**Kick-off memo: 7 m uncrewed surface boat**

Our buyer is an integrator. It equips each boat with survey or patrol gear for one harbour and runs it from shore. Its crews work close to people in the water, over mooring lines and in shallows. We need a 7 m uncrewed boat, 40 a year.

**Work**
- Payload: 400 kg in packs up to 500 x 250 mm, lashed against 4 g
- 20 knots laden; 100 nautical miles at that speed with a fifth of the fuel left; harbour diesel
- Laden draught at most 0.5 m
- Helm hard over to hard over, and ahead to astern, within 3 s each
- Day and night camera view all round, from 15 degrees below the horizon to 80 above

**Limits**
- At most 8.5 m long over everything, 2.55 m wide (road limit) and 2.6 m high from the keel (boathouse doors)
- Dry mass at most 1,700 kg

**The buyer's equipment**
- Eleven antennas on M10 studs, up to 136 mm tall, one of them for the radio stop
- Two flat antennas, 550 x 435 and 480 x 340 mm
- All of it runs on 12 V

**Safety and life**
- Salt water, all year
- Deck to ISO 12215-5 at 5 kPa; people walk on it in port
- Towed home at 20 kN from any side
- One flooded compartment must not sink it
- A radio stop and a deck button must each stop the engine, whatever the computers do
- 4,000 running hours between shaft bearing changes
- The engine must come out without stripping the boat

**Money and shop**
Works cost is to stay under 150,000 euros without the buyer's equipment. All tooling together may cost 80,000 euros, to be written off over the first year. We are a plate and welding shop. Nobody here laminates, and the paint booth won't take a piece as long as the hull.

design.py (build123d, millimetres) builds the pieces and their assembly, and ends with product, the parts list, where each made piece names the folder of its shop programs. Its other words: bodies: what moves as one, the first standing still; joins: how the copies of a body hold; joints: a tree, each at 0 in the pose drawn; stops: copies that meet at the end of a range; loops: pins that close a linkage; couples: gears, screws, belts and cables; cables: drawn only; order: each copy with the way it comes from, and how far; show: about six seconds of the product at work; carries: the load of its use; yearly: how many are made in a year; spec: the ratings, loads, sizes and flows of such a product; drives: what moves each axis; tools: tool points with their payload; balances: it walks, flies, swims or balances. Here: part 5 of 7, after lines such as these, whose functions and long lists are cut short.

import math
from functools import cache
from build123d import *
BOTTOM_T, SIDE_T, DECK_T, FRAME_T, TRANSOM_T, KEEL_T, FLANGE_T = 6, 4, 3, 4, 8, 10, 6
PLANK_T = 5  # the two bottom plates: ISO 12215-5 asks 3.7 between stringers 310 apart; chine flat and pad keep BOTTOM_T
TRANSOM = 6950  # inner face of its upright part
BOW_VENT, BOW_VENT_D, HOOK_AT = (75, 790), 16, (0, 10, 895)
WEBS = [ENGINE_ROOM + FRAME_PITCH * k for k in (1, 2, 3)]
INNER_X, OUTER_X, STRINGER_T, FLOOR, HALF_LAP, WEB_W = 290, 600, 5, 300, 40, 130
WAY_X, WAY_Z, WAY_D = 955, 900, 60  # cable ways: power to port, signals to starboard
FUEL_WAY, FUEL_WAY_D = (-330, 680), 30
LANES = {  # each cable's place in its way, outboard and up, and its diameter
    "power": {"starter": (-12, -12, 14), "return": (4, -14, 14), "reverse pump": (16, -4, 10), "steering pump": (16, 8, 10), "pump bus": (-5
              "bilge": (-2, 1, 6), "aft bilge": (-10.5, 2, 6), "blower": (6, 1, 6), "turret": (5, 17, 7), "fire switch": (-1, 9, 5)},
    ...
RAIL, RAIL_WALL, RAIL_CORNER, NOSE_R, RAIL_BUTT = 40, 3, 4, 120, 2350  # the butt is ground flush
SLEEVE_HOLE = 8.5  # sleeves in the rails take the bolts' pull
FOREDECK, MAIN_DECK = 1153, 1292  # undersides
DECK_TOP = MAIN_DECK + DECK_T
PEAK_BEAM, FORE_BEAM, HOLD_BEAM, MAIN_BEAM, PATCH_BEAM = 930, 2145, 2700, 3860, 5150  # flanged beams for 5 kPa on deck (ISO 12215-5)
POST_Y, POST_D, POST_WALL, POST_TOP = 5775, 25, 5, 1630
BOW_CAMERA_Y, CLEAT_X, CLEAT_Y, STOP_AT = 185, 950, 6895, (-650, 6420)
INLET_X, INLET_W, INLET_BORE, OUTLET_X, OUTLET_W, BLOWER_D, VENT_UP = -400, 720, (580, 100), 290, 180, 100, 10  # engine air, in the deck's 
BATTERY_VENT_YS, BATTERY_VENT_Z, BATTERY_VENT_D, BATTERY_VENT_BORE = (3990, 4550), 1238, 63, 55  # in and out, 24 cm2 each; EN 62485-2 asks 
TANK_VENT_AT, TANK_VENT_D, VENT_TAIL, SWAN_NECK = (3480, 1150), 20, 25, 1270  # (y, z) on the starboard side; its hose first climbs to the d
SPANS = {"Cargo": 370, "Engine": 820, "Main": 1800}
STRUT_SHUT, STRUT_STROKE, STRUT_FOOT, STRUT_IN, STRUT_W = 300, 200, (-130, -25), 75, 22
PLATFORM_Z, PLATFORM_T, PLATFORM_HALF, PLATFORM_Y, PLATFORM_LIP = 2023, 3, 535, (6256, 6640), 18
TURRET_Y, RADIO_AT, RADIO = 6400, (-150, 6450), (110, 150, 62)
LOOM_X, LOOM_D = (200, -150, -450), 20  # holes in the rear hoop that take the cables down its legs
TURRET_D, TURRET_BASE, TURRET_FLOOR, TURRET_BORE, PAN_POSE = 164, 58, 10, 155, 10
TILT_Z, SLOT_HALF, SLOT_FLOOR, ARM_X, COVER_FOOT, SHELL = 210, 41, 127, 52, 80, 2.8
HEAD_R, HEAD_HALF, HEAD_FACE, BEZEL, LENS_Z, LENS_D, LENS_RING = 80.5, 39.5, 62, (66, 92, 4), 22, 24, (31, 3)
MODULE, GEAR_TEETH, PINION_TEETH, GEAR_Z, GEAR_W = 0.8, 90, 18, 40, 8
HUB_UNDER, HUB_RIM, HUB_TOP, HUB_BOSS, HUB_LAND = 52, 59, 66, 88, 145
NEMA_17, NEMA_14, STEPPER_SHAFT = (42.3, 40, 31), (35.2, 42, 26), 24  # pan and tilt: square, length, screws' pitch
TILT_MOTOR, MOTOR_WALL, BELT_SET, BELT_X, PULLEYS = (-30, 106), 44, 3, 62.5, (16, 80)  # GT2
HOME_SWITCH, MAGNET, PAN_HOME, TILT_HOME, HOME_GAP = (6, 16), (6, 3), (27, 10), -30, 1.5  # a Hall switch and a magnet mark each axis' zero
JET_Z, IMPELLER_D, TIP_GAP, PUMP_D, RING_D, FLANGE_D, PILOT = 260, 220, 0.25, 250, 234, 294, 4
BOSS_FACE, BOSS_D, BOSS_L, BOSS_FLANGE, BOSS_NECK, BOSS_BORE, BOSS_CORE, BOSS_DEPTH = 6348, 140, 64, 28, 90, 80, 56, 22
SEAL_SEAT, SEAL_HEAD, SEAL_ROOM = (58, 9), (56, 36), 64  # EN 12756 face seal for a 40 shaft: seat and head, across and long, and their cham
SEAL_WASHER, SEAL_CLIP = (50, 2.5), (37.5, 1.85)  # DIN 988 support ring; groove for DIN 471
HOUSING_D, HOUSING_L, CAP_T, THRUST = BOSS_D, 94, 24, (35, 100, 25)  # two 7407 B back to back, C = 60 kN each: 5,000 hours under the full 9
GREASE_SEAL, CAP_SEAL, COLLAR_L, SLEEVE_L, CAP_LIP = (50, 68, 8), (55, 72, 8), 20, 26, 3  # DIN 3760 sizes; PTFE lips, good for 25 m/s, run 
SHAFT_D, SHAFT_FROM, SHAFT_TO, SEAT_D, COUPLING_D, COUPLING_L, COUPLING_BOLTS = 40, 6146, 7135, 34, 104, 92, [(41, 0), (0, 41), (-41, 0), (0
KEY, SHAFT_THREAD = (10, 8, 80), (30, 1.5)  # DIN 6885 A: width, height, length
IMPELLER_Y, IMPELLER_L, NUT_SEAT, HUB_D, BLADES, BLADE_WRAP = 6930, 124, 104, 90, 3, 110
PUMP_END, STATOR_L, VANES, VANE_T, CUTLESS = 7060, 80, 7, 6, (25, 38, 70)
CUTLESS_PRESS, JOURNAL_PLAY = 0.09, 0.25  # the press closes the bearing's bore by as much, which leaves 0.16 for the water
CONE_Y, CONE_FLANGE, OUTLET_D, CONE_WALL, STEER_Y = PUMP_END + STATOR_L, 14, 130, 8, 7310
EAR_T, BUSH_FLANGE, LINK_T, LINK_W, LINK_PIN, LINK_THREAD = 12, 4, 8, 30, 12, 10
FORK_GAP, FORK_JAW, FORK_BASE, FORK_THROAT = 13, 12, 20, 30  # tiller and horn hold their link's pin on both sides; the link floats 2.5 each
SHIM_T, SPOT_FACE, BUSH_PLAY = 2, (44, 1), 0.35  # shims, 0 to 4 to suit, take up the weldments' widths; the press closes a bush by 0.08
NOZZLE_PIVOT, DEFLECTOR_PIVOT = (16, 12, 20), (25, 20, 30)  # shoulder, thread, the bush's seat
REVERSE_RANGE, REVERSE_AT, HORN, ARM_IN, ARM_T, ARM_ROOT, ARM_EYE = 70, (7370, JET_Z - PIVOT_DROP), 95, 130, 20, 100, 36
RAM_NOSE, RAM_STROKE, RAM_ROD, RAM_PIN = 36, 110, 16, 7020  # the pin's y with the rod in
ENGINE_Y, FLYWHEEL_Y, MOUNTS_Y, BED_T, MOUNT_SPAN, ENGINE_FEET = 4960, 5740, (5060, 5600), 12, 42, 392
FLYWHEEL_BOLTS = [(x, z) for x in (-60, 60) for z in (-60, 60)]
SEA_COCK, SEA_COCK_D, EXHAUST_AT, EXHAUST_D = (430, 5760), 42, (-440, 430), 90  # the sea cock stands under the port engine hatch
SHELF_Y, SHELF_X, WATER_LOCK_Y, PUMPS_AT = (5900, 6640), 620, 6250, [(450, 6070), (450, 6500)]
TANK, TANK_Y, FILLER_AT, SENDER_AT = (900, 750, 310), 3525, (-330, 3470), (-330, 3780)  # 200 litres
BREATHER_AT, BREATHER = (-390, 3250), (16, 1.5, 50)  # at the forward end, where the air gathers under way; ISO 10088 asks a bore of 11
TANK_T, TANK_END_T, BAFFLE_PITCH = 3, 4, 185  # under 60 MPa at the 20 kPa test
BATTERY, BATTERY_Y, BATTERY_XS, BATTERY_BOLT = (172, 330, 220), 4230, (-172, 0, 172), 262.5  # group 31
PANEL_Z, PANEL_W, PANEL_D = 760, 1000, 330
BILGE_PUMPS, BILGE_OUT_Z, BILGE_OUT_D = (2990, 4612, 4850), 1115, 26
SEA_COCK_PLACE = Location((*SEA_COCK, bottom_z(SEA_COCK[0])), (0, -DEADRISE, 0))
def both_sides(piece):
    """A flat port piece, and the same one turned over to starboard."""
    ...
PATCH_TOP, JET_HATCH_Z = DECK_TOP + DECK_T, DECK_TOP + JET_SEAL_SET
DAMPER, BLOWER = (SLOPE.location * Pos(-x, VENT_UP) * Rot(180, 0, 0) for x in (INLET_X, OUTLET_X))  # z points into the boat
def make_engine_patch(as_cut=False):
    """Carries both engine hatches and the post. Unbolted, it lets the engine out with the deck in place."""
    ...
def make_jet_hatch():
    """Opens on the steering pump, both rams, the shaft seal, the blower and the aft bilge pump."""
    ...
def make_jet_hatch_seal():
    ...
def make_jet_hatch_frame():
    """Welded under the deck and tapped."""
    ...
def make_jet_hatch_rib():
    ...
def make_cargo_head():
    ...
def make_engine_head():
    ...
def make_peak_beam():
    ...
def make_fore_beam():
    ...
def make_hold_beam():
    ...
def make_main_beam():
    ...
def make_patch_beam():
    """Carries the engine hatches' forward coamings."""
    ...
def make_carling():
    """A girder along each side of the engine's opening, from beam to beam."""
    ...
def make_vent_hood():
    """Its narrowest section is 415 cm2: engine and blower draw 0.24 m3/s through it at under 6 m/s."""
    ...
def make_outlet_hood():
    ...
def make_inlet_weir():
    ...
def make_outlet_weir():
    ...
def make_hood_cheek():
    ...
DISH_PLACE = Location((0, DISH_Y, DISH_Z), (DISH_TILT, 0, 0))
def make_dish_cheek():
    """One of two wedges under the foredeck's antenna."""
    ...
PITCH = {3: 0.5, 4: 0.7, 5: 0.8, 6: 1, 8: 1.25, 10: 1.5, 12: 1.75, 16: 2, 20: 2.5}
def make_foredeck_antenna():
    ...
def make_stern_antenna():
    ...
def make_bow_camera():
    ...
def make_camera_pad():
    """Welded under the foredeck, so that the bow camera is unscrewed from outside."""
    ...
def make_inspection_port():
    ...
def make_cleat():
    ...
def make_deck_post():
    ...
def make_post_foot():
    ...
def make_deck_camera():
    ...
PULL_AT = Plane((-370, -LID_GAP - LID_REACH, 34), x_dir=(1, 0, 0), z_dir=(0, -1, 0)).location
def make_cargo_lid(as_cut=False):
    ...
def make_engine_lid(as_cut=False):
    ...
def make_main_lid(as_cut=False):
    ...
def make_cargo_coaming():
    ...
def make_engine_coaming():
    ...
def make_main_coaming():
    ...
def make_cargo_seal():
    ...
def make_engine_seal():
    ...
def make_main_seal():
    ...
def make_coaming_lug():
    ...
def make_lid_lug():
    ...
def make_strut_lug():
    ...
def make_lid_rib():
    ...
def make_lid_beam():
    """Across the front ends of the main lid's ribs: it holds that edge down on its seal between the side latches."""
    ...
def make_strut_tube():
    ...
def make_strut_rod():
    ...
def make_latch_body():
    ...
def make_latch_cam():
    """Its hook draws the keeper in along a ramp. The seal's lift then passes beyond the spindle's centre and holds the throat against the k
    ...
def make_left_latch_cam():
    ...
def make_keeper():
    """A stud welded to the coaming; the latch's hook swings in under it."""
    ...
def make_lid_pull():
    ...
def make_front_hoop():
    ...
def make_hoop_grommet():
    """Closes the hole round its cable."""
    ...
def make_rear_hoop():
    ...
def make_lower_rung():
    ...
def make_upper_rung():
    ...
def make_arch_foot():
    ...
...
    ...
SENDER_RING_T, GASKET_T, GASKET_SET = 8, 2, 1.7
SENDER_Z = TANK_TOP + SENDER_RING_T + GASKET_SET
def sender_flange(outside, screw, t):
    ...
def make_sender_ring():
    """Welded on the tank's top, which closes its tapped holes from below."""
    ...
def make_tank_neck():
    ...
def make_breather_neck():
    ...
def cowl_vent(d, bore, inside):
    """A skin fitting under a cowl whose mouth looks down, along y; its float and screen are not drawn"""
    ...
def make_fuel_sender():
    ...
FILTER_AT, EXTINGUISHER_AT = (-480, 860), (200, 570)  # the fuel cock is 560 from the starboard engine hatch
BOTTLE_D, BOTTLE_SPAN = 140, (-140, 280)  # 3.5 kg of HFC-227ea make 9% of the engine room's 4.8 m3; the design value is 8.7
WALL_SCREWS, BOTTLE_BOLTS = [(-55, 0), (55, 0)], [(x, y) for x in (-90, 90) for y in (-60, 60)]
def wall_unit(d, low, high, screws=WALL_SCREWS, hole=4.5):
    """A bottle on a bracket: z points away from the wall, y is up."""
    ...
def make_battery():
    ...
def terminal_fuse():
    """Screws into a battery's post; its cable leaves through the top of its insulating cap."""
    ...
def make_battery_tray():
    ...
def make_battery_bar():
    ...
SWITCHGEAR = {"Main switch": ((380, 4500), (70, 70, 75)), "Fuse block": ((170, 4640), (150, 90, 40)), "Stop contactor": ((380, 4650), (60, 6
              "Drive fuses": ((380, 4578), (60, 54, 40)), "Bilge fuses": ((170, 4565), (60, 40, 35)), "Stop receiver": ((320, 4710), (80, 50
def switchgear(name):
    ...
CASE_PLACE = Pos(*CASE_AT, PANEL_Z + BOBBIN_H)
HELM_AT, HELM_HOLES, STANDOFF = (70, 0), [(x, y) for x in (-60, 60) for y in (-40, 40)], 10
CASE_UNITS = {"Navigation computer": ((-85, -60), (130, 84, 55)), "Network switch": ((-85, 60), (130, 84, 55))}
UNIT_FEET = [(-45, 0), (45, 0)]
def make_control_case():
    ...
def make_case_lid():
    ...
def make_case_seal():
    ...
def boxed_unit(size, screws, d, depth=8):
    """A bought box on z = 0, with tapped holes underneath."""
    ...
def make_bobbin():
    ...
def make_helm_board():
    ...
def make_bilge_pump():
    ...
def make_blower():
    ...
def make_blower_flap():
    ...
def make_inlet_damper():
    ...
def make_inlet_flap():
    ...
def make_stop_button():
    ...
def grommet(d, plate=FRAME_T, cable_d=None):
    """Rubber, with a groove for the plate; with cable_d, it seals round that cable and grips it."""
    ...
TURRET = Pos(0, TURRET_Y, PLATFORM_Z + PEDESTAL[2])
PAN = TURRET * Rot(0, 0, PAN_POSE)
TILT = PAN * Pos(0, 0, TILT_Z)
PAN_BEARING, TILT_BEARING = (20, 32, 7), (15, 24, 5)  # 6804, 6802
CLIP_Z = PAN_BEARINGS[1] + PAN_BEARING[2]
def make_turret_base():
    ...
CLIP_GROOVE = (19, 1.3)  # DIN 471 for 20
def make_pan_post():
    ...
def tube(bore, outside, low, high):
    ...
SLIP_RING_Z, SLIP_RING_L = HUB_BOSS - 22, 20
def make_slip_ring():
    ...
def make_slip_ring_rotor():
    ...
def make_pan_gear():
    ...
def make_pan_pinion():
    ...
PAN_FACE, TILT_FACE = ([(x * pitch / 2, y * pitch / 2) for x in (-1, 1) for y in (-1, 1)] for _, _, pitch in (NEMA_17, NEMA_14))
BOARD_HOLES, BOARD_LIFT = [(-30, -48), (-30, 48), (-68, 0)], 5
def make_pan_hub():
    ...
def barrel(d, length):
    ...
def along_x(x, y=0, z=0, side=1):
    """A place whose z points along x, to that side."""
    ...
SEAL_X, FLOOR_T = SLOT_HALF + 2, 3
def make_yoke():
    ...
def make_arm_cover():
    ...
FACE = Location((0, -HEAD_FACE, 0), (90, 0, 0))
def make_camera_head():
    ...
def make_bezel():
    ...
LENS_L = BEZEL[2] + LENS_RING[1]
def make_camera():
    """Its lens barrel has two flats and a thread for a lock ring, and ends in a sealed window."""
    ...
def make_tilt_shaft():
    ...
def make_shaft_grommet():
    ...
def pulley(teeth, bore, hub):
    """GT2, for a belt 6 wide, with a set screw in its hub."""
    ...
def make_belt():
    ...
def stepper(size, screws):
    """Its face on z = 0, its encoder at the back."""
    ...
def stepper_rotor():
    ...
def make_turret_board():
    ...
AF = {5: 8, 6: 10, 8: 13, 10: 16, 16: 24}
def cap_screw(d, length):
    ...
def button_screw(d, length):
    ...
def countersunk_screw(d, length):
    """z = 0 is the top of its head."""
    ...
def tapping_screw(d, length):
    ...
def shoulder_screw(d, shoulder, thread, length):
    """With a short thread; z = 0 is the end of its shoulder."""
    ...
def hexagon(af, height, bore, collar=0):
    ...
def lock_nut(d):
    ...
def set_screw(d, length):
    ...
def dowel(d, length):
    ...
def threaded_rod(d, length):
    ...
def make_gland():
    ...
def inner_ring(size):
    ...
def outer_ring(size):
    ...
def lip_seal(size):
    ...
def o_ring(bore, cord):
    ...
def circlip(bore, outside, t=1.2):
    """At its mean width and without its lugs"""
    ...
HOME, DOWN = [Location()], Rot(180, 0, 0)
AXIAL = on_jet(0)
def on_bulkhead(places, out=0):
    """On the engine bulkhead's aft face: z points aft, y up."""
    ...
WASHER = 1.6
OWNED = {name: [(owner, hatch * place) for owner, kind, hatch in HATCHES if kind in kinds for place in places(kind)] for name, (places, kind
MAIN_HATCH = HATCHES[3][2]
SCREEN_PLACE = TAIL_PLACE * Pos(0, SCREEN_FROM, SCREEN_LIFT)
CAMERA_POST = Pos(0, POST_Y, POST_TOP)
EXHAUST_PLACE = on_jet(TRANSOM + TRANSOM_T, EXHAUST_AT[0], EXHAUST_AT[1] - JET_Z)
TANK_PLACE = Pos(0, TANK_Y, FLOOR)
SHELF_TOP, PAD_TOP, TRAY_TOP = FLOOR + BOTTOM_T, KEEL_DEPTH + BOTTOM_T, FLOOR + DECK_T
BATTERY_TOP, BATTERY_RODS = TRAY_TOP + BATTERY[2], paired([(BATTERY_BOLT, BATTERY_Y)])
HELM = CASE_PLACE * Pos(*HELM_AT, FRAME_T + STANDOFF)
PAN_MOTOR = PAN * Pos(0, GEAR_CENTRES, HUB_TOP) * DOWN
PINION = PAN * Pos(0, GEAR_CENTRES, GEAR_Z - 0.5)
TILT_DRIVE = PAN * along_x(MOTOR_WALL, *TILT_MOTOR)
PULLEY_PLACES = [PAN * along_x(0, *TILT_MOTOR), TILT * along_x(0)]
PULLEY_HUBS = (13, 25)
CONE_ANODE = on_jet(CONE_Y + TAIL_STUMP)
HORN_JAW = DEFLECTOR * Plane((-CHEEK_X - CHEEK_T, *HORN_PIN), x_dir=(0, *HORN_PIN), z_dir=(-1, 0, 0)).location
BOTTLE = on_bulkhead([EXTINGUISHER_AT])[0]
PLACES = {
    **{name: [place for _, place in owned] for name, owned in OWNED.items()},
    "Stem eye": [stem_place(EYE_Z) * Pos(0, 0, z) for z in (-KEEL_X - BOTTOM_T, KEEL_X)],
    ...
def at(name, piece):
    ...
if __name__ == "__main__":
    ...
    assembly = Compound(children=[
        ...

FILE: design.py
        Location() * make_cargo_head(),  # Cargo head-1
        Location() * make_engine_head(),  # Engine head-1
        Location() * make_peak_beam(),  # Peak beam-1
        Location() * make_fore_beam(),  # Fore beam-1
        Location() * make_hold_beam(),  # Hold beam-1
        *at("Main beam", make_main_beam()),  # Main beam
        *at("Carling", make_carling()),  # Carling
        Location() * make_engine_patch(),  # Engine patch-1
        Location((0, PATCH_BEAM, 0), (0, 0, 180)) * make_patch_beam(),  # Patch beam-1
        *at("Patch bolt", button_screw(6, 16)),  # Patch bolt
        *at("Patch nut", lock_nut(6)),  # Patch nut
        Location() * make_jet_hatch_frame(),  # Jet hatch frame-1
        Location() * make_jet_hatch_seal(),  # Jet hatch seal-1
        Location() * make_jet_hatch(),  # Jet hatch-1
        *at("Jet hatch rib", make_jet_hatch_rib()),  # Jet hatch rib
        *at("Jet hatch screw", button_screw(6, 16)),  # Jet hatch screw
        Pos(INLET_X, 0) * make_vent_hood(),  # Vent hood-1
        Pos(INLET_X, 0) * make_inlet_weir(),  # Inlet weir-1
        Pos(OUTLET_X, 0) * make_outlet_hood(),  # Outlet hood-1
        Pos(OUTLET_X, 0) * make_outlet_weir(),  # Outlet weir-1
        *at("Hood cheek", make_hood_cheek()),  # Hood cheek
        *at("Rail sleeve", tube(6.8, SLEEVE_HOLE + 0.1, 0, RAIL)),  # Rail sleeve
        *at("Deck bolt", button_screw(6, 60)),  # Deck bolt
        *at("Deck nut", lock_nut(6)),  # Deck nut
        *both_sides(make_dish_cheek()),  # Dish cheek
        DISH_PLACE * make_foredeck_antenna(),  # Foredeck antenna-1
        *at("Antenna screw", cap_screw(6, 20)),  # Antenna screw
        *at("Deck gland", make_gland()),  # Deck gland
        *at("Deck gland nut", hexagon(22, 5, 16)),  # Deck gland nut
        Location((0, BOW_CAMERA_Y, FOREDECK + DECK_T)) * make_bow_camera(),  # Bow camera-1
        Location() * make_camera_pad(),  # Camera pad-1
        *at("Bow camera screw", cap_screw(5, 50)),  # Bow camera screw
        *at("Inspection port", make_inspection_port()),  # Inspection port
        *at("Port screw", tapping_screw(4.2, 13)),  # Port screw
        *at("Cleat", make_cleat()),  # Cleat
        *at("Cleat screw", cap_screw(8, 20)),  # Cleat screw
        Location((0, POST_Y, PATCH_TOP)) * make_post_foot(),  # Post foot-1
        CAMERA_POST * make_deck_post(),  # Deck post-1
        CAMERA_POST * make_deck_camera(),  # Deck camera-1
        *at("Camera set screw", set_screw(5, 6)),  # Camera set screw
        Location((*STOP_AT, DECK_TOP)) * make_stop_button(),  # Stop button-1
        Pos(*STOP_AT, MAIN_DECK) * DOWN * ring_nut(22, 32, 6),  # Stop button nut-1
        Location((*FILLER_AT, DECK_TOP)) * make_deck_filler(),  # Deck filler-1
        Pos(*FILLER_AT, MAIN_DECK) * DOWN * ring_nut(50, 68, 10),  # Filler nut-1
        *at("Bilge outlet", skin_fitting(BILGE_OUT_D, 44, 26)),  # Bilge outlet
        *at("Bilge outlet nut", ring_nut(BILGE_OUT_D, 38, 8)),  # Bilge outlet nut
        *at("Battery vent", cowl_vent(BATTERY_VENT_D, BATTERY_VENT_BORE, VENT_TAIL)),  # Battery vent
        *at("Battery vent nut", ring_nut(BATTERY_VENT_D, 80, 8)),  # Battery vent nut
        *at("Tank vent", cowl_vent(TANK_VENT_D, BREATHER[0] - 2 * BREATHER[1], VENT_TAIL)),  # Tank vent
        *at("Tank vent nut", ring_nut(TANK_VENT_D, 32, 6)),  # Tank vent nut
        DAMPER * make_inlet_damper(),  # Inlet damper-1
        DAMPER * make_inlet_flap(),  # Inlet flap-1
        *at("Damper screw", tapping_screw(4.2, 13)),  # Damper screw
        BLOWER * make_blower(),  # Blower-1
        BLOWER * make_blower_flap(),  # Blower flap-1
        *at("Blower screw", tapping_screw(4.2, 13)),  # Blower screw
        *at("Cargo lid", make_cargo_lid()),  # Cargo lid
        *at("Engine lid", make_engine_lid()),  # Engine lid
        *at("Main lid", make_main_lid()),  # Main lid
        *at("Cargo coaming", make_cargo_coaming()),  # Cargo coaming
        *at("Engine coaming", make_engine_coaming()),  # Engine coaming
        *at("Main coaming", make_main_coaming()),  # Main coaming
        *at("Cargo seal", make_cargo_seal()),  # Cargo seal
        *at("Engine seal", make_engine_seal()),  # Engine seal
        *at("Main seal", make_main_seal()),  # Main seal
        *at("Coaming lug", make_coaming_lug()),  # Coaming lug
        *at("Lid lug", make_lid_lug()),  # Lid lug
        *at("Hinge washer", tube(8.4, 16, 0, WASHER)),  # Hinge washer
        *at("Hinge bolt", cap_screw(8, 30)),  # Hinge bolt
        *at("Hinge nut", lock_nut(8)),  # Hinge nut
        *at("Strut lug", make_strut_lug()),  # Strut lug
        *at("Lid rib", make_lid_rib()),  # Lid rib
        MAIN_HATCH * make_lid_beam(),  # Lid beam-1
        *at("Strut tube", make_strut_tube()),  # Strut tube
        *at("Strut rod", make_strut_rod()),  # Strut rod
        *at("Strut foot bolt", cap_screw(8, 40)),  # Strut foot bolt
        *at("Strut foot nut", lock_nut(8)),  # Strut foot nut
        *at("Strut head bolt", cap_screw(8, 40)),  # Strut head bolt
        *at("Strut head nut", lock_nut(8)),  # Strut head nut
        *at("Latch body", make_latch_body()),  # Latch body
        *at("Latch cam", make_latch_cam()),  # Latch cam
        *at("Left latch cam", make_left_latch_cam()),  # Left latch cam
        *at("Latch screw", tapping_screw(2.9, 9.5)),  # Latch screw
        *at("Keeper", make_keeper()),  # Keeper
        MAIN_HATCH * PULL_AT * make_lid_pull(),  # Lid pull-1
        *at("Pull screw", tapping_screw(4.2, 13)),  # Pull screw
        Location() * make_front_hoop(),  # Front hoop-1
        Location() * make_rear_hoop(),  # Rear hoop-1
        *at("Hoop grommet", make_hoop_grommet()),  # Hoop grommet
        *at("Lower rung", make_lower_rung()),  # Lower rung
        *at("Upper rung", make_upper_rung()),  # Upper rung
        *at("Arch foot", make_arch_foot()),  # Arch foot
        *at("Arch bolt", cap_screw(8, 20)),  # Arch bolt
        *at("Arch nut", lock_nut(8)),  # Arch nut
        *at("Bearer", make_bearer()),  # Bearer
        *at("Arch tie", make_arch_tie()),  # Arch tie
        Location() * make_platform(),  # Platform-1
        Location((0, TURRET_Y, PLATFORM_UNDER)) * grommet(LOOM_D, PLATFORM_T, LANES["power"]["turret"][2]),  # Platform grommet-1
        Location((0, TURRET_Y, PLATFORM_Z)) * make_pedestal_tube(),  # Pedestal tube-1
        TURRET * Pos(0, 0, -PLATFORM_T) * make_pedestal_plate(),  # Pedestal plate-1
        TAIL_PLACE * make_tail_frame(),  # Tail frame-1
        *at("Panel bearer", make_panel_bearer()),  # Panel bearer
        SCREEN_PLACE * make_stern_antenna(),  # Stern antenna-1
        *at("Stern antenna screw", cap_screw(6, 20)),  # Stern antenna screw
        *at("Whip antenna", make_whip()),  # Whip antenna
        *at("Stub antenna", make_stub()),  # Stub antenna
        *at("Antenna nut", hexagon(AF[10], 5, 10)),  # Antenna nut
        Pos(*RADIO_AT, PLATFORM_UNDER) * DOWN * boxed_unit(RADIO, [(x - RADIO_AT[0], y - RADIO_AT[1]) for x, y in RADIO_SCREWS], 4),  # Radio-1
        *at("Radio screw", button_screw(4, 10)),  # Radio screw
        TURRET * make_turret_base(),  # Turret base-1
        *at("Turret bolt", cap_screw(6, 12)),  # Turret bolt
        TURRET * tube(HUB_LAND, TURRET_BORE + 0.4, TURRET_BASE - 5, TURRET_BASE),  # Pan seal-1
        TURRET * make_pan_post(),  # Pan post-1
        TURRET * Pos(0, 0, GEAR_Z) * make_pan_gear(),  # Pan gear-1
        *at("Post screw", cap_screw(4, 40)),  # Post screw
        TURRET * Pos(0, 0, SLIP_RING_Z) * make_slip_ring(),  # Slip ring-1
        PAN * Pos(0, 0, SLIP_RING_Z) * make_slip_ring_rotor(),  # Slip ring rotor-1
        PAN * make_pan_hub(),  # Pan hub-1
        *at("Pan bearing inner", inner_ring(PAN_BEARING)),  # Pan bearing inner
        *at("Pan bearing outer", outer_ring(PAN_BEARING)),  # Pan bearing outer
        TURRET * Pos(0, 0, CLIP_Z) * circlip(CLIP_GROOVE[0], 23.5),  # Post circlip-1
        *at("Home switch", barrel(*HOME_SWITCH)),  # Home switch
        *at("Magnet", barrel(*MAGNET)),  # Magnet
        PAN_MOTOR * stepper(NEMA_17, PAN_FACE),  # Pan stepper-1
        PAN_MOTOR * stepper_rotor(),  # Pan stepper rotor-1
        TILT_DRIVE * stepper(NEMA_14, TILT_FACE),  # Tilt stepper-1
        TILT_DRIVE * stepper_rotor(),  # Tilt stepper rotor-1
        *at("Pan motor screw", cap_screw(3, 18)),  # Pan motor screw
        PINION * make_pan_pinion(),  # Pan pinion-1
        *at("Pinion screw", set_screw(3, 3)),  # Pinion screw
        PAN * Pos(0, 0, HUB_TOP + BOARD_LIFT) * make_turret_board(),  # Turret board-1
        *at("Board spacer", tube(3.2, 6, 0, BOARD_LIFT)),  # Board spacer
        *at("Turret board screw", cap_screw(3, 12)),  # Turret board screw
        PAN * make_yoke(),  # Yoke-1
        *at("Yoke screw", button_screw(3, 8)),  # Yoke screw
        *at("Tilt motor screw", cap_screw(3, 8)),  # Tilt motor screw
        PULLEY_PLACES[0] * pulley(PULLEYS[0], 5, PULLEY_HUBS[0]),  # Motor pulley-1
        PULLEY_PLACES[1] * pulley(PULLEYS[1], TILT_BEARING[0], PULLEY_HUBS[1]),  # Tilt pulley-1
        *at("Pulley screw", set_screw(3, 4)),  # Pulley screw
        PAN * make_belt(),  # Belt-1
        *at("Tilt seal", tube(TILT_BEARING[0], TILT_BEARING[1] + 0.2, 0, ARM_X - TILT_BEARING[2] - SEAL_X)),  # Tilt seal
        *at("Tilt bearing inner", inner_ring(TILT_BEARING)),  # Tilt bearing inner
        *at("Tilt bearing outer", outer_ring(TILT_BEARING)),  # Tilt bearing outer
        TILT * along_x(0) * make_tilt_shaft(),  # Tilt shaft-1
        TILT * make_camera_head(),  # Camera head-1
        *at("Head ring", o_ring(TILT_BEARING[0], 2)),  # Head ring
        *at("Shaft grommet", make_shaft_grommet()),  # Shaft grommet
        *at("Cross screw", cap_screw(4, 16)),  # Cross screw
        TILT * FACE * make_bezel(),  # Bezel-1
        TILT * FACE * Pos(0, LENS_Z) * make_camera(),  # Day camera-1
        TILT * FACE * Pos(0, -LENS_Z) * make_camera(),  # Thermal camera-1
        *at("Lens ring", ring_nut(LENS_D, *LENS_RING)),  # Lens ring
        *at("Bezel screw", tapping_screw(2.9, 9.5)),  # Bezel screw
        *at("Arm cover", make_arm_cover()),  # Arm cover
        *at("Cover screw", tapping_screw(2.9, 13)),  # Cover screw
        Location() * make_intake_duct(),  # Intake duct-1
        on_jet(TRANSOM) * make_pump_flange(),  # Pump flange-1
        on_jet(BOSS_FACE) * make_bearing_boss(),  # Bearing boss-1
        *at("Foot screw", countersunk_screw(6, 20)),  # Foot screw
        *at("Flange screw", cap_screw(8, 25)),  # Flange screw
        Location() * make_intake_grate(),  # Intake grate-1
        *at("Inner grate bar", make_inner_grate_bar()),  # Inner grate bar
        *at("Outer grate bar", make_outer_grate_bar()),  # Outer grate bar
        *at("Grate anode", make_grate_anode()),  # Grate anode
        *at("Grate anode screw", cap_screw(5, 12)),  # Grate anode screw
        *at("Grate bolt", button_screw(8, 20)),  # Grate bolt
        AXIAL * make_jet_shaft(),  # Jet shaft-1
        *at("Shaft key", make_shaft_key()),  # Shaft key
        on_jet(IMPELLER_Y) * make_impeller(),  # Impeller-1
        *at("Shaft nut", ring_nut(SHAFT_THREAD[0], 45, 12)),  # Shaft nut
        on_jet(BOSS_FACE) * make_bearing_housing(),  # Bearing housing-1
        on_jet(BOSS_FACE) * tube(SHAFT_D + 1, SEAL_SEAT[0] + 1.8, -SEAL_SEAT[1], 0),  # Seal seat-1
        on_jet(BOSS_FACE) * tube(SHAFT_D - 1.9, SEAL_HEAD[0], 0, SEAL_HEAD[1]),  # Seal bellows-1
        on_jet(SEAL_CLIP_Y) * tube(SHAFT_D + 0.1, SEAL_WASHER[0], -SEAL_WASHER[1], 0),  # Seal washer-1
        on_jet(SEAL_CLIP_Y) * circlip(SEAL_CLIP[0], 44.5, 1.75),  # Seal circlip-1
        on_jet(BOSS_FACE + HOUSING_GROOVE[1] + HOUSING_GROOVE[2] / 2) * o_ring(*HOUSING_RING),  # Housing ring-1
        on_jet(THRUST_Y - COLLAR_L) * make_thrust_collar(),  # Thrust collar-1
        *at("Thrust bearing inner", inner_ring(THRUST)),  # Thrust bearing inner
        *at("Thrust bearing outer", outer_ring(THRUST)),  # Thrust bearing outer
        on_jet(BOSS_FACE + GREASE_Z) * lip_seal(GREASE_SEAL),  # Grease seal-1
        on_jet(BEARING_Y - CAP_T + CAP_LIP) * lip_seal(CAP_SEAL),  # Cap seal-1

        on_jet(BOSS_FACE) * NIPPLE * make_grease_nipple(),  # Grease nipple-1
        on_jet(BEARING_Y) * make_bearing_cap(),  # Bearing cap-1
        on_jet(BEARING_Y) * RELIEF * make_grease_nipple(),  # Grease relief-1
        *at("Bearing bolt", cap_screw(8, 130)),  # Bearing bolt
        on_jet(COUPLING_Y) * make_coupling_hub(),  # Coupling hub-1
        on_jet(BEARING_Y - SLEEVE_L) * make_seal_sleeve(),  # Seal sleeve-1
        on_jet(TRANSOM - PILOT) * make_pump_housing(),  # Pump housing-1
        on_jet(TRANSOM - PILOT) * make_ring_insulator(),  # Ring insulator-1
        on_jet(TRANSOM - PILOT) * make_wear_ring(),  # Wear ring-1
        *at("Ring screw", set_screw(6, 12)),  # Ring screw
        on_jet(PUMP_END) * make_stator(),  # Stator-1
        CONE_ANODE * make_cone_anode(),  # Cone anode-1
        *at("Cone anode screw", cap_screw(6, 20)),  # Cone anode screw
        on_jet(PUMP_END) * tube(CUTLESS[0], CUTLESS[1] + CUTLESS_PRESS, 0, CUTLESS[2]),  # Cutless bearing-1
        on_jet(CONE_Y) * Pos(*DOWEL_AT, -DOWEL[1] / 2) * dowel(*DOWEL),  # Stator dowel-1
        on_jet(CONE_Y) * make_outlet_cone(),  # Outlet cone-1
        *at("Nozzle ear", make_nozzle_ear()),  # Nozzle ear
        Pos(ARM_IN, *REVERSE_AT) * make_deflector_arm(),  # Deflector arm-1
        Pos(-ARM_IN, *REVERSE_AT) * make_deflector_arm_starboard(),  # Deflector arm starboard-1
        *at("Arm rib", make_arm_rib()),  # Arm rib
        *at("Tie bolt", cap_screw(10, 220)),  # Tie bolt
        on_jet(STEER_Y) * make_steering_nozzle(),  # Steering nozzle-1
        Location((0, STEER_Y, JET_Z)) * make_tiller(),  # Tiller-1
        *at("Deflector cheek", make_deflector_cheek()),  # Deflector cheek
        HORN_JAW * make_horn_jaw(),  # Horn jaw-1
        *at("Deflector scoop", make_deflector_scoop()),  # Deflector scoop
        *at("Deflector plate", make_deflector_plate()),  # Deflector plate
        *at("Pivot bush", make_pivot_bush()),  # Pivot bush
        *at("Pivot shim", tube(NOZZLE_PIVOT[1] + 0.3, 30, 0, SHIM_T)),  # Pivot shim
        *at("Pivot screw", shoulder_screw(NOZZLE_PIVOT[0], 20, NOZZLE_PIVOT[1], 16)),  # Pivot screw
        *at("Deflector bush", make_deflector_bush()),  # Deflector bush
        *at("Deflector shim", tube(DEFLECTOR_PIVOT[1] + 0.3, SPOT_FACE[0] - 2, -SPOT_FACE[1], SHIM_T)),  # Deflector shim
        *at("Deflector screw", shoulder_screw(DEFLECTOR_PIVOT[0], DEFLECTOR_SHOULDER, DEFLECTOR_PIVOT[1], ARM_T + SHIM_T)),  # Deflector screw
        *at("Deflector anode", make_deflector_anode()),  # Deflector anode
        *at("Anode screw", cap_screw(8, 20)),  # Anode screw
        *at("Hull anode", make_hull_anode()),  # Hull anode
        *at("Ram body", make_ram_body()),  # Ram body
        *at("Ram rod", make_ram_rod()),  # Ram rod
        *at("Ram nut", ring_nut(RAM_NOSE, 52, 10)),  # Ram nut
        LINKS[0] * make_steering_link(),  # Steering link-1
        LINKS[1] * make_reverse_link(),  # Reverse link-1
        *at("Link bush", tube(LINK_PIN + 0.05, LINK_PIN + 2.04, -LINK_T / 2, LINK_T / 2)),  # Link bush
        *at("Fork pin", shoulder_screw(LINK_PIN, 16, LINK_THREAD, 12)),  # Fork pin
        *at("Link pin", shoulder_screw(LINK_PIN, FORK_BASE + FORK_GAP + FORK_JAW, LINK_THREAD, 16)),  # Link pin
        *at("Link nut", lock_nut(LINK_THREAD)),  # Link nut
        *at("Hydraulic pump", make_hydraulic_pump()),  # Hydraulic pump
        *at("Pump screw", cap_screw(5, 12)),  # Pump screw
        Location() * make_engine(),  # Engine-1
        on_jet(FLYWHEEL_Y) * make_crankshaft(),  # Crankshaft-1
        *at("Engine mount", make_engine_mount()),  # Engine mount
        *at("Mount screw", cap_screw(8, 16)),  # Mount screw
        *at("Levelling nut", hexagon(AF[16], 14.8, 16)),  # Levelling nut
        *at("Mount nut", lock_nut(16)),  # Mount nut
        on_jet(FLYWHEEL_Y) * make_drive_shaft(),  # Drive shaft-1
        *at("Coupling bolt", cap_screw(10, 45)),  # Coupling bolt
        *at("Flywheel bolt", cap_screw(10, 30)),  # Flywheel bolt
        Location() * make_shaft_guard(),  # Shaft guard-1
        *at("Guard screw", tapping_screw(4.2, 13)),  # Guard screw
        SEA_COCK_PLACE * Pos(0, 0, -PLANK_T) * DOWN * skin_fitting(SEA_COCK_D, 64, 36),  # Sea inlet-1
        SEA_COCK_PLACE * make_sea_strainer(),  # Sea strainer-1
        Location((EXHAUST_AT[0], WATER_LOCK_Y, SHELF_TOP)) * make_water_lock(),  # Water lock-1
        *at("Water lock screw", cap_screw(5, 12)),  # Water lock screw
        EXHAUST_PLACE * skin_fitting(EXHAUST_D, 130, 70),  # Exhaust outlet-1
        EXHAUST_PLACE * Pos(0, 0, -TRANSOM_T) * DOWN * ring_nut(EXHAUST_D, 116, 14),  # Exhaust nut-1
        TANK_PLACE * make_tank_shell(),  # Tank shell-1
        *at("Tank end", make_tank_end()),  # Tank end
        *at("Tank baffle", make_tank_baffle()),  # Tank baffle
        Location((0, TANK_Y, TANK_TOP)) * make_tank_top(),  # Tank top-1
        Location((*FILLER_AT, TANK_TOP + 30)) * make_tank_neck(),  # Tank neck-1
        Location((*BREATHER_AT, TANK_TOP + BREATHER[2] / 2 - TANK_T)) * make_breather_neck(),  # Breather neck-1
        Location((*SENDER_AT, TANK_TOP)) * make_sender_ring(),  # Sender ring-1
        Location((*SENDER_AT, TANK_TOP + SENDER_RING_T)) * sender_flange(70, 5.5, GASKET_T),  # Sender gasket-1
        Location((*SENDER_AT, SENDER_Z)) * make_fuel_sender(),  # Fuel sender-1
        *at("Sender screw", cap_screw(5, 12)),  # Sender screw
        on_bulkhead([FILTER_AT])[0] * wall_unit(90, -110, 90),  # Fuel filter-1
        BOTTLE * wall_unit(BOTTLE_D, *BOTTLE_SPAN, BOTTLE_BOLTS, 6.6),  # Extinguisher-1
        *at("Extinguisher bolt", cap_screw(6, 16)),  # Extinguisher bolt
        *at("Extinguisher nut", lock_nut(6)),  # Extinguisher nut
        *at("Wall screw", tapping_screw(4.2, 13)),  # Wall screw
        Location((0, BATTERY_Y, FLOOR)) * make_battery_tray(),  # Battery tray-1
        *at("Battery", make_battery()),  # Battery
        Location((0, BATTERY_Y, BATTERY_TOP)) * make_battery_bar(),  # Battery bar-1
        *at("House fuse", terminal_fuse()),  # House fuse
        *at("Start fuse", terminal_fuse()),  # Start fuse
        *at("Battery rod", threaded_rod(8, 260)),  # Battery rod
        *at("Battery nut", lock_nut(8)),  # Battery nut
        Pos(*SWITCHGEAR["Main switch"][0], PANEL_Z) * switchgear("Main switch"),  # Main switch-1
        Pos(*SWITCHGEAR["Fuse block"][0], PANEL_Z) * switchgear("Fuse block"),  # Fuse block-1
        Pos(*SWITCHGEAR["Stop contactor"][0], PANEL_Z) * switchgear("Stop contactor"),  # Stop contactor-1
        Pos(*SWITCHGEAR["Second contactor"][0], PANEL_Z) * switchgear("Second contactor"),  # Second contactor-1
        Pos(*SWITCHGEAR["Charge relay"][0], PANEL_Z) * switchgear("Charge relay"),  # Charge relay-1
        Pos(*SWITCHGEAR["Drive fuses"][0], PANEL_Z) * switchgear("Drive fuses"),  # Drive fuses-1
        Pos(*SWITCHGEAR["Bilge fuses"][0], PANEL_Z) * switchgear("Bilge fuses"),  # Bilge fuses-1
        Pos(*SWITCHGEAR["Stop receiver"][0], PANEL_Z) * switchgear("Stop receiver"),  # Stop receiver-1
        *at("Switchgear screw", tapping_screw(4.2, 13)),  # Switchgear screw
        *at("Bobbin", make_bobbin()),  # Bobbin
        *at("Bobbin foot screw", cap_screw(6, 10)),  # Bobbin foot screw
        *at("Bobbin head screw", cap_screw(6, 10)),  # Bobbin head screw
        CASE_PLACE * make_control_case(),  # Control case-1
        CASE_PLACE * make_case_lid(),  # Case lid-1
        CASE_PLACE * make_case_seal(),  # Case seal-1
        *at("Case screw", button_screw(4, 8)),  # Case screw
        *at("Case gland", make_gland()),  # Case gland
        HELM * make_helm_board(),  # Helm board-1
        *at("Helm spacer", tube(3.2, 6, 0, STANDOFF)),  # Helm spacer
        *at("Helm screw", cap_screw(3, 16)),  # Helm screw
        CASE_PLACE * Pos(*CASE_UNITS["Navigation computer"][0], FRAME_T) * boxed_unit(CASE_UNITS["Navigation computer"][1], UNIT_FEET, 4),  # Navigation computer-1
        CASE_PLACE * Pos(*CASE_UNITS["Network switch"][0], FRAME_T) * boxed_unit(CASE_UNITS["Network switch"][1], UNIT_FEET, 4),  # Network switch-1
        *at("Unit screw", cap_screw(4, 10)),  # Unit screw
        *at("Bilge pump", make_bilge_pump()),  # Bilge pump
        *at("Bilge screw", cap_screw(5, 12)),  # Bilge screw
    ])


# ---- The product
PLATE, BAR, STAINLESS, CASTING, ACETAL = "aluminium 5052-H32", "aluminium 6061-T6", "stainless steel 316", "aluminium A356", "acetal (POM)"
PROFILE, SPONGE, BRASS, HARD_STAINLESS = "aluminium 6063-T6", "foam", "brass C360", "stainless steel 420"
GREY, DARK, BLACK, BARE, BRIGHT = "#6a6c70 paint", "#403e3b paint", "black plastic", "aluminium", "stainless steel"
COUNTS = {"Web": 2 * len(WEBS), **dict.fromkeys(["Chine flat", "Sponson plate", "Sponson step", "Sponson sole", "Gunwale flange", "Inner stringer", "Outer stringer", "Dish cheek"], 2)}


def copies(*names):
    return [copy for name in names for copy in ([name] if name[-1].isdigit() else [f"{name}-{k + 1}" for k in range(COUNTS.get(name) or len(PLACES.get(name, HOME)))])]


def owned(hatch, *names):
    return [f"{name}-{k + 1}" for name in names for k, (owner, _) in enumerate(OWNED[name]) if owner == hatch]


def way(place, local=(0, 0, 1)):
    return [round(v, 6) + 0.0 for v in (place * Pos(*local)).position - place.position]


def point(place, local=(0, 0, 0)):
    return [round(v, 3) + 0.0 for v in (place * Pos(*local)).position]


def place_of(copy):
    name, _, k = copy.rpartition("-")
    return PLACES[name][int(k) - 1]


def made(material, finish, *names):
    return {name: {"folder": name.lower().replace(" ", "_"), "material": material, "finish": finish} for name in names}


def stock(what, *names):
    return {name: {"bought": what, "finish": BRIGHT} for name in names}


def unit(what, finish, grams, threads=(), material="ABS", **more):
    return {"bought": what, "finish": finish, "grams": grams, "material": material, **({"threads": list(threads)} if threads else {}), **more}


def thread(d, start, end, pitch=None, male=False):
    ends = [(0, 0, v) if isinstance(v, (int, float)) else v for v in (start, end)]
    return {"male": male, "d": d, "pitch": pitch or PITCH[d], "from": list(ends[0]), "to": list(ends[1])}


def tappings(d, places, z0, z1):
    return [thread(d, (x, y, z0), (x, y, z1)) for x, y in places]


PAN_NAME, TILT_NAME = (f"stepper motor NEMA {frame}, 1.2 A a phase, 5 W from 12 V, {torque} N m, with absolute encoder" for frame, torque in ((17, 0.42), (14, 0.3)))
ENGINE_NAME = "inboard diesel motor 125 kW at 3800 rpm, 380 N m, with heat exchanger, exhaust riser, belt cover, starter, 150 A alternator and CAN controller"
LATCH_NAME = "quarter-turn hook latch, closing past centre, with lever and detent"
THRUST_NAME = "angular contact ball bearing 7407 B, for paired mounting"
RAM_NAME = f"hydraulic cylinder 32 x {RAM_STROKE}, 70 bar, stainless, nose mounted, with position sensor"
BLOWER_NAME = "engine room blower 100, 12 V 60 W, with spring-return fire damper and actuator"
DAMPER_NAME = "marine fire damper 580 x 100 with spring-return actuator, 12 V 5 W"
BULKHEADS = ["Collision bulkhead", "Cargo bulkhead", "Engine bulkhead"]
EDGE_SEALS, HEADS = ["Collision bulkhead seal", "Bulkhead seal"], ["Collision head", "Cargo head", "Engine head"]
PIECES = {
    **made(PLATE, GREY, "Keel bar", "Bottom plate", "Bottom plate starboard", "Side plate", "Side plate starboard", "Chine flat", "Sponson plate", "Sponson step", "Sponson sole", "Gunwale flange", "Transom", "Transom flange", "Pad plate", "Intake plate", "Stem eye",
           "Deck side", "Deck side starboard", "Foredeck", "Main deck", "Stern ledge", "Engine patch", "Jet hatch", "Vent hood", "Outlet hood", "Inlet weir", "Outlet weir", "Hood cheek", "Dish cheek", "Post foot", "Coaming lug", "Lid lug", *(f"{kind} {piece}" for kind in SPANS for piece in ("lid", "coaming"))),
    **made(PLATE, BARE, "Collision bulkhead", "Bow frame", "Cargo bulkhead", "Frame", "Engine bulkhead", "Web", "Inner stringer", "Outer stringer", "Engine bed", "Cargo floor", "Pump shelf", "Exhaust shelf", "Control shelf", "Bilge pad", "Aft bilge pad",
           "Collision cap", "Bulkhead cap", "Cargo kerb", "Lashing eye", *HEADS, "Peak beam", "Fore beam", "Hold beam", "Main beam", "Patch beam", "Carling", "Jet hatch frame", "Jet hatch rib",
           "Strut lug", "Lid rib", "Lid beam", "Shaft guard", "Tank shell", "Tank end", "Tank baffle", "Tank top", "Sender ring", "Battery tray", "Battery bar", "Control case", "Case lid", "Camera pad"),
    **made(PROFILE, GREY, "Bow rail", "Gunwale rail", "Nose rail", "Stern rail", "Deck post"),
    **made(PROFILE, BARE, "Tank neck", "Breather neck"),
    **made(BAR, GREY, "Keeper"),
    **made(SPONGE, "black rubber", "Cargo seal", "Engine seal", "Main seal", "Case seal", "Jet hatch seal", *EDGE_SEALS),
    **made(SPONGE, "#d9cf9a plastic", "Foam block"),
    **made(HARD_STAINLESS, BRIGHT, "Thrust collar", "Seal sleeve"),
    **made(STAINLESS, BRIGHT, "Front hoop", "Rear hoop", "Lower rung", "Upper rung", "Arch foot", "Bearer", "Arch tie", "Platform", "Pedestal tube", "Pedestal plate", "Tail frame", "Panel bearer", "Jet shaft", "Impeller", "Wear ring", "Coupling hub", "Steering link", "Reverse link", "Tilt shaft"),
    **made(BAR, DARK, "Turret base", "Pump housing", "Bearing housing", "Bearing cap", "Pump flange", "Bearing boss"),
    **made(BAR, BARE, "Pan post", "Pan hub", "Pan gear"),
    **made("PA12", DARK, "Yoke", "Arm cover", "Camera head"),
    **made(PLATE, "#5b5853 paint", "Bezel"),
    **made(CASTING, DARK, "Intake duct", "Stator", "Outlet cone", "Steering nozzle"),
    **made(PLATE, DARK, "Intake grate", "Inner grate bar", "Outer grate bar", "Nozzle ear", "Deflector arm", "Deflector arm starboard", "Arm rib", "Tiller", "Deflector cheek", "Horn jaw", "Deflector scoop", "Deflector plate"),
    **made(ACETAL, "white plastic", "Pivot bush", "Deflector bush", "Ring insulator"),
    **made(BRASS, "brass", "Pan pinion"),
    **made("FR4", "green plastic", "Helm board", "Turret board"),
    # all screws and nuts are A4 stainless; every screw in a tapped hole is set in thread lock, which also seals those under water
    **{name: entry for what, names in {
        "ISO7380 M6x60": ["Deck bolt"], "ISO7380 M6x16": ["Patch bolt", "Jet hatch screw"], "ISO10642 M6x20": ["Foot screw"], "ISO7380 M8x20": ["Grate bolt"], "ISO7380 M4x10": ["Radio screw"], "ISO7380 M4x8": ["Case screw"], "ISO7380 M3x8": ["Yoke screw"],
        "ISO4762 M10x220": ["Tie bolt"], "ISO4762 M10x45": ["Coupling bolt"], "ISO4762 M10x30": ["Flywheel bolt"], "ROD M8x260": ["Battery rod"], "ISO2338 6x16": ["Stator dowel"], "ISO4762 M8x130": ["Bearing bolt"], "ISO4762 M8x40": ["Strut foot bolt", "Strut head bolt"],
        "ISO4762 M8x30": ["Fender bolt", "Hinge bolt"], "ISO4762 M8x25": ["Flange screw"], "ISO4762 M8x20": ["Cleat screw", "Arch bolt", "Anode screw"], "ISO4762 M8x16": ["Mount screw"], "ISO4762 M6x20": ["Antenna screw", "Stern antenna screw", "Cone anode screw"], "ISO4762 M6x16": ["Extinguisher bolt"], "ISO4762 M6x12": ["Turret bolt"],
        "ISO4762 M6x10": ["Bobbin foot screw", "Bobbin head screw"], "ISO4762 M5x50": ["Bow camera screw"], "ISO4762 M5x12": ["Pump screw", "Water lock screw", "Bilge screw", "Sender screw", "Grate anode screw"], "ISO4762 M4x40": ["Post screw"], "ISO4762 M4x16": ["Cross screw"], "ISO4762 M4x10": ["Unit screw"],
        "ISO4762 M3x18": ["Pan motor screw"], "ISO4762 M3x16": ["Helm screw"], "ISO4762 M3x12": ["Turret board screw"], "ISO4762 M3x8": ["Tilt motor screw"], "ISO4026 M5x6": ["Camera set screw"], "ISO4026 M3x4": ["Pulley screw"], "ISO4026 M3x3": ["Pinion screw"],
        "TAPPING 4.2x13": ["Port screw", "Blower screw", "Damper screw", "Pull screw", "Guard screw", "Wall screw", "Switchgear screw"], "TAPPING 2.9x9.5": ["Bezel screw", "Latch screw"], "TAPPING 2.9x13": ["Cover screw"],
        "ISO7040 M6": ["Deck nut", "Patch nut", "Extinguisher nut"], "ISO7040 M10": ["Link nut"], "ISO7040 M8": ["Fender nut", "Hinge nut", "Strut foot nut", "Strut head nut", "Arch nut", "Battery nut"], "ISO4032 M16": ["Levelling nut"], "ISO7040 M16": ["Mount nut"], "ISO4035 M10": ["Antenna nut"],
        "BEARING 6804-2RS": ["Pan bearing inner", "Pan bearing outer"], "BEARING 6802-2RS": ["Tilt bearing inner", "Tilt bearing outer"],
    }.items() for name, entry in stock(what, *names).items()},
    "Hinge washer": {"bought": "NYLON M8"},
    "Housing ring": {"bought": "ORING 75x3", "material": "rubber NBR"},
    "Head ring": {"bought": "ORING 15x2", "material": "rubber NBR"},
    "Magnet": {"bought": "MAGNET 6x3"},
    "Deck gland": {"bought": "GLAND M16"},
    "Case gland": {"bought": "GLAND M16"},
    **dict.fromkeys(["Deck gland nut", "Bow vent nut"], unit("gland lock nut M16", BLACK, 2, [thread(16, 0, 5, 1.5)], "PA6")),
    "Snap hook": unit("snap hook 120 with toggle, stainless, spliced to the mooring strop", "#dcdad2 paint", 320, material=STAINLESS),
    "Bow vent": unit("membrane vent M16", BLACK, 4, [thread(BOW_VENT_D, 0, -10, 1.5, True)], "PA6"),
    "Fender": unit("rubber D fender 44 x 24 x 200", "black rubber", 220, material="rubber EPDM"),
    "Grommet": unit(f"cable grommet {WAY_D}", "black rubber", 12, material="rubber EPDM"),
    **{f"{name} transit": unit(f"membrane grommet {WAY_D}, pierced for {count}", "black rubber", 35, material="rubber NBR") for name, count in (("Bow", "2 cables"), ("Bilge", "1 cable"), ("Power", "12 cables"), ("Signal", "4 cables"))},
    "Fuel grommet": unit(f"membrane grommet {FUEL_WAY_D}, pierced for 2 hoses and a cable", "black rubber", 7, material="rubber NBR"),
    "Platform grommet": unit(f"membrane grommet {LOOM_D}, pierced for 1 cable", "black rubber", 2, material="rubber EPDM"),
    "Hoop grommet": unit(f"sealing grommet {LOOM_D} for a cable of 7", "black rubber", 3, material="rubber EPDM"),
    "Shaft grommet": unit("cable grommet 8", "black rubber", 0.2, material="rubber EPDM"),
    "Rail sleeve": unit(f"split compression sleeve for M6, {SLEEVE_HOLE} x {RAIL}", BRIGHT, 7, material=STAINLESS),
    "Rail plug": unit("ribbed tube plug 40 x 40", BLACK, 10, material="HDPE"),
    "Foredeck antenna": unit("flat satellite antenna 550 x 435, 12 V 75 W", "#dfe1ea plastic", 4200, material="ASA"),
    "Stern antenna": unit("flat satellite antenna 480 x 340, 12 V 60 W", "#2b2c2e plastic", 3200, material="ASA"),
    "Bow camera": unit("twin-lens marine camera, daylight and thermal, both 50 x 40 degrees, 12 V 4 W, IP67", "#c9c6bc paint", 380, material=BAR),
    "Deck camera": unit("pole-top marine camera, 12 V 3 W, IP67", "#7d7770 paint", 300, [thread(5, (0, 19, -9), (0, POST_D / 2, -9))], BAR),
    "Inspection port": unit("screw-in deck plate 170", GREY, 190, material="ASA"),
    "Cleat": unit("blind-bolted cleat 160", BRIGHT, 420, tappings(8, [(-30, 0), (30, 0)], 0, 22), STAINLESS),
    "Stop button": unit("emergency stop button 22 mm, two break contacts, IP67", "#c0281e plastic", 60, [thread(22, 0, -20, 1.5, True)], "PC"),
    "Stop button nut": unit("ring nut M22 x 1.5", BLACK, 4, [thread(22, 0, 6, 1.5)], "PA6"),
    "Deck filler": unit("diesel deck filler 38 with sealed cap", BRIGHT, 330, [thread(50, 0, -20, 1.5, True)], STAINLESS),
    "Filler nut": unit("ring nut M50 x 1.5", BRIGHT, 110, [thread(50, 0, 10, 1.5)], STAINLESS),
    "Bilge outlet": unit("skin fitting for 19 hose, with non-return valve", BLACK, 25, [thread(BILGE_OUT_D, 0, -26, 1.5, True)], "PA6-GF30"),
    "Bilge outlet nut": unit("ring nut M26 x 1.5", BLACK, 6, [thread(BILGE_OUT_D, 0, 8, 1.5)], "PA6-GF30"),
    "Sea inlet": unit("skin fitting for 32 hose", BLACK, 60, [thread(SEA_COCK_D, 0, -36, 2, True)], "PA6-GF30"),
    "Sea strainer": unit("sea cock with strainer, 32 bore", BLACK, 900, [thread(SEA_COCK_D, 0, 36, 2)], "PA6-GF30"),
    "Exhaust outlet": unit("transom exhaust outlet 90", BRIGHT, 800, [thread(EXHAUST_D, 0, -30, 2, True)], STAINLESS),
    "Exhaust nut": unit("ring nut M90 x 2", BRIGHT, 440, [thread(EXHAUST_D, 0, 14, 2)], STAINLESS),
    "Water lock": unit("exhaust water lock 90 with gooseneck", "#35383c plastic", 5200, material="PP"),
    "Blower": unit(BLOWER_NAME, "white plastic", 1100),
    "Blower flap": unit(BLOWER_NAME, BARE, 60, material=PLATE),
    "Inlet damper": unit(DAMPER_NAME, BARE, 1900, material=PLATE),
    "Inlet flap": unit(DAMPER_NAME, BARE, 400, material=PLATE),
    "Battery vent": unit("cowl vent 63 with float valve and flame screen", GREY, 140, [thread(BATTERY_VENT_D, 0, -VENT_TAIL, 1.5, True)], "PA6-GF30"),
    "Battery vent nut": unit("ring nut M63 x 1.5", BLACK, 18, [thread(BATTERY_VENT_D, 0, 8, 1.5)], "PA6-GF30"),
    "Tank vent": unit("fuel tank vent for 16 hose, with cowl and flame screen", BRIGHT, 110, [thread(TANK_VENT_D, 0, -VENT_TAIL, 1.5, True)], STAINLESS),
    "Tank vent nut": unit("ring nut M20 x 1.5", BRIGHT, 20, [thread(TANK_VENT_D, 0, 6, 1.5)], STAINLESS),
    "Strut tube": unit(f"gas strut 200 N, stroke {STRUT_STROKE}, with friction stop", "black paint", 190, material=STAINLESS),
    "Strut rod": unit(f"gas strut 200 N, stroke {STRUT_STROKE}, with friction stop", BRIGHT, 130, material=STAINLESS),
    "Latch body": unit(LATCH_NAME, "#4a4c50 paint", 40, material=STAINLESS),
    **dict.fromkeys(["Latch cam", "Left latch cam"], unit(LATCH_NAME, BRIGHT, 50, material=STAINLESS)),
    "Lid pull": unit("pull handle 84", BLACK, 40, material="PA6-GF30"),
    "Whip antenna": unit("stud-mount whip antenna 115", BLACK, 30, [thread(10, 0, -14, male=True)], "ASA"),
    "Stub antenna": unit("stud-mount GNSS and radio antenna 136", BLACK, 70, [thread(10, 0, -14, male=True)], "ASA"),
    "Radio": unit("multi-band radio and GNSS unit, 12 V 20 W, IP67", "black paint", 950, tappings(4, [(x - RADIO_AT[0], y - RADIO_AT[1]) for x, y in RADIO_SCREWS], 0, 8), BAR),
    "Pan seal": unit("rotary lip seal 145 x 155 x 5, springless, 0.5 N m greased", "black rubber", 14, material="rubber NBR"),  # lips are drawn as they sit, not free
    "Tilt seal": unit("rotary lip seal 15 x 24 x 4", "black rubber", 2, material="rubber NBR"),
    "Slip ring": unit("capsule slip ring 12.4, 12 ways, 2 A", BLACK, 8, material="PC"),
    "Slip ring rotor": unit("capsule slip ring 12.4, 12 ways, 2 A", "brass", 3, material="PC"),
    "Post circlip": unit("circlip DIN 471 20", "blackened steel", 1, material="spring steel", flexible=True),
    "Home switch": unit("Hall switch 6 x 16, 3.3 V, open drain", BLACK, 2, material="PA6"),
    "Pan stepper": unit(PAN_NAME, "black paint", 260, tappings(3, PAN_FACE, 0, -5), "mild steel S235"),
    "Pan stepper rotor": unit(PAN_NAME, BRIGHT, 55, material="mild steel S235"),
    "Tilt stepper": unit(TILT_NAME, "black paint", 210, tappings(3, TILT_FACE, 0, -5), "mild steel S235"),
    "Tilt stepper rotor": unit(TILT_NAME, BRIGHT, 45, material="mild steel S235"),
    "Board spacer": unit("nylon spacer M3 x 5", "white plastic", 0.2, material="PA6"),
    "Helm spacer": unit("nylon spacer M3 x 10", "white plastic", 0.3, material="PA6"),
    "Motor pulley": unit("GT2 pulley, 16 teeth, bore 5", BARE, 4, [thread(3, (PULLEY_HUBS[0] / 2, 0, ARM_X + 3.3), (2.5, 0, ARM_X + 3.3))], BAR),
    "Tilt pulley": unit("GT2 pulley, 80 teeth, bore 15", BARE, 52, [thread(3, (PULLEY_HUBS[1] / 2, 0, ARM_X + 3.3), (TILT_BEARING[0] / 2, 0, ARM_X + 3.3))], BAR),
    "Belt": unit("GT2 belt, 6 wide, 158 teeth", "black rubber", 3, material="rubber CR"),
    "Day camera": unit("daylight camera module with sealed M24 lens, 12 V 2 W", "black paint", 70, [thread(LENS_D, 0, LENS_L, 1, True)], BAR),
    "Thermal camera": unit("thermal camera module with sealed M24 lens, 12 V 1 W", "#c8c2b0 paint", 60, [thread(LENS_D, 0, LENS_L, 1, True)], BAR),
    "Lens ring": unit("lens lock ring M24 x 1", "black paint", 2, [thread(LENS_D, 0, LENS_RING[1], 1)], BAR),
    "Shaft key": unit("parallel key DIN 6885 A 10 x 8 x 80", BRIGHT, 49, material=STAINLESS),
    "Shaft nut": unit("self-locking shaft nut M30 x 1.5", BRIGHT, 75, [thread(30, 0, 12, 1.5)], STAINLESS),
    "Seal seat": unit("mechanical face seal EN 12756 for a 40 shaft", "white plastic", 45, material="rubber NBR"),  # ceramic in a rubber cup, and carbon on rubber bellows
    "Seal bellows": unit("mechanical face seal EN 12756 for a 40 shaft", "black rubber", 70, material="rubber NBR"),
    "Seal washer": unit("support ring DIN 988 40 x 50 x 2.5, stainless", BRIGHT, 14, material=STAINLESS),
    "Seal circlip": unit("circlip DIN 471 40, stainless", BRIGHT, 6, material="spring steel", flexible=True),  # stainless spring steel 1.4122
    "Thrust bearing inner": unit(THRUST_NAME, "steel", 290, material="bearing steel 100Cr6"),
    "Thrust bearing outer": unit(THRUST_NAME, "steel", 760, material="bearing steel 100Cr6"),
    "Grease seal": unit("rotary shaft seal 50 x 68 x 8, PTFE lip, FKM case", "black rubber", 26, material="rubber FKM"),
    "Cap seal": unit("rotary shaft seal 55 x 72 x 8, PTFE lip, FKM case", "black rubber", 28, material="rubber FKM"),
    "Grease relief": unit("grease relief valve M6, 0.3 bar, stainless", BRIGHT, 3, [thread(6, 0, -5.5, male=True)], STAINLESS),
    "Ring screw": unit("set screw M6 x 12, glass-filled nylon", BLACK, 0.5, [thread(6, 0, -12, male=True)], "PA6-GF30"),
    "Grease nipple": unit("grease nipple DIN 71412 M6, stainless", BRIGHT, 3, [thread(6, 0, -5.5, male=True)], STAINLESS),
    "Cutless bearing": unit("water-lubricated fluted bearing 25 x 38 x 70", BLACK, 70, material="phenolic laminate"),
    "Pivot shim": unit("laminated shim washer 12 x 30, stainless, peeled to suit", BRIGHT, 9, material=STAINLESS),
    "Deflector shim": unit("laminated shim washer 20 x 42, stainless, peeled to suit", BRIGHT, 25, material=STAINLESS),
    "Pivot screw": unit("shoulder screw 16 x 20, M12 x 16, A4-70", BRIGHT, 80, [thread(NOZZLE_PIVOT[1], 0, -16, male=True)], STAINLESS),
    "Deflector screw": unit("shoulder screw 25 x 25, M20 x 22, A4-70", BRIGHT, 295, [thread(DEFLECTOR_PIVOT[1], 0, -ARM_T - SHIM_T, male=True)], STAINLESS),
    "Fork pin": unit("shoulder screw 12 x 16, M10 x 12, A4-70", BRIGHT, 38, [thread(LINK_THREAD, 0, -12, male=True)], STAINLESS),
    "Link pin": unit("shoulder screw 12 x 45, M10 x 16, A4-70", BRIGHT, 65, [thread(LINK_THREAD, 0, -16, male=True)], STAINLESS),
    "Link bush": unit("wrapped bronze plain bush 12 x 14 x 8", "brass", 3, material="phosphor bronze"),
    "Deflector anode": unit("zinc disc anode 70", "zinc steel", 390, material="zinc"),
    "Grate anode": unit("bolt-on zinc strip anode 110 x 24 x 10", "zinc steel", 140, material="zinc"),
    "Cone anode": unit("bolt-on zinc propeller cone anode 80", "zinc steel", 850, material="zinc"),
    "Hull anode": unit("weld-on zinc anode 2 kg on an aluminium strap", "zinc steel", 2000, material=PLATE),
    "Ram body": unit(RAM_NAME, BRIGHT, 1900, [thread(RAM_NOSE, 2, 28, 1.5, True)], STAINLESS),
    "Ram rod": unit(RAM_NAME, "chrome", 620, [thread(LINK_THREAD, (0, LINK_T / 2 + 0.3, RAM_PIN - TRANSOM), (0, 17, RAM_PIN - TRANSOM))], STAINLESS),
    "Ram nut": unit("ring nut M36 x 1.5", BRIGHT, 80, [thread(RAM_NOSE, 0, 10, 1.5)], STAINLESS),
    "Hydraulic pump": unit("reversing hydraulic pump 12 V 25 A, 2.4 l/min, with lock valves and CAN servo driver", "black paint", 4200, material=BAR),
    "Engine": unit(ENGINE_NAME, "#3f5f55 paint", 268000, material="cast iron"),
    "Crankshaft": unit(ENGINE_NAME, "steel", 36000, tappings(10, FLYWHEEL_BOLTS, 0, -24), "steel C45"),
    "Engine mount": unit("marine engine mount 120 kg, M16 stud", "zinc steel", 850, [thread(16, 115, 52, male=True)], "mild steel S235"),
    "Drive shaft": unit("plunging constant-velocity drive shaft with rubber coupling, 600 N m", "black paint", 11500, material="steel C45"),
    "Fuel sender": unit("fuel pick-up, return and level sender, SAE five-hole", BRIGHT, 420, material=STAINLESS),
    "Sender gasket": unit("SAE five-hole gasket, 2 thick", "black rubber", 6, material="rubber NBR"),
    "Fuel filter": unit("diesel filter and water separator with shut-off valve", "white paint", 1300, material=BAR),
    "Extinguisher": unit("automatic engine room extinguisher, 3.5 kg of HFC-227ea, with pressure switch", "#c0281e paint", 6800, material="mild steel S235"),
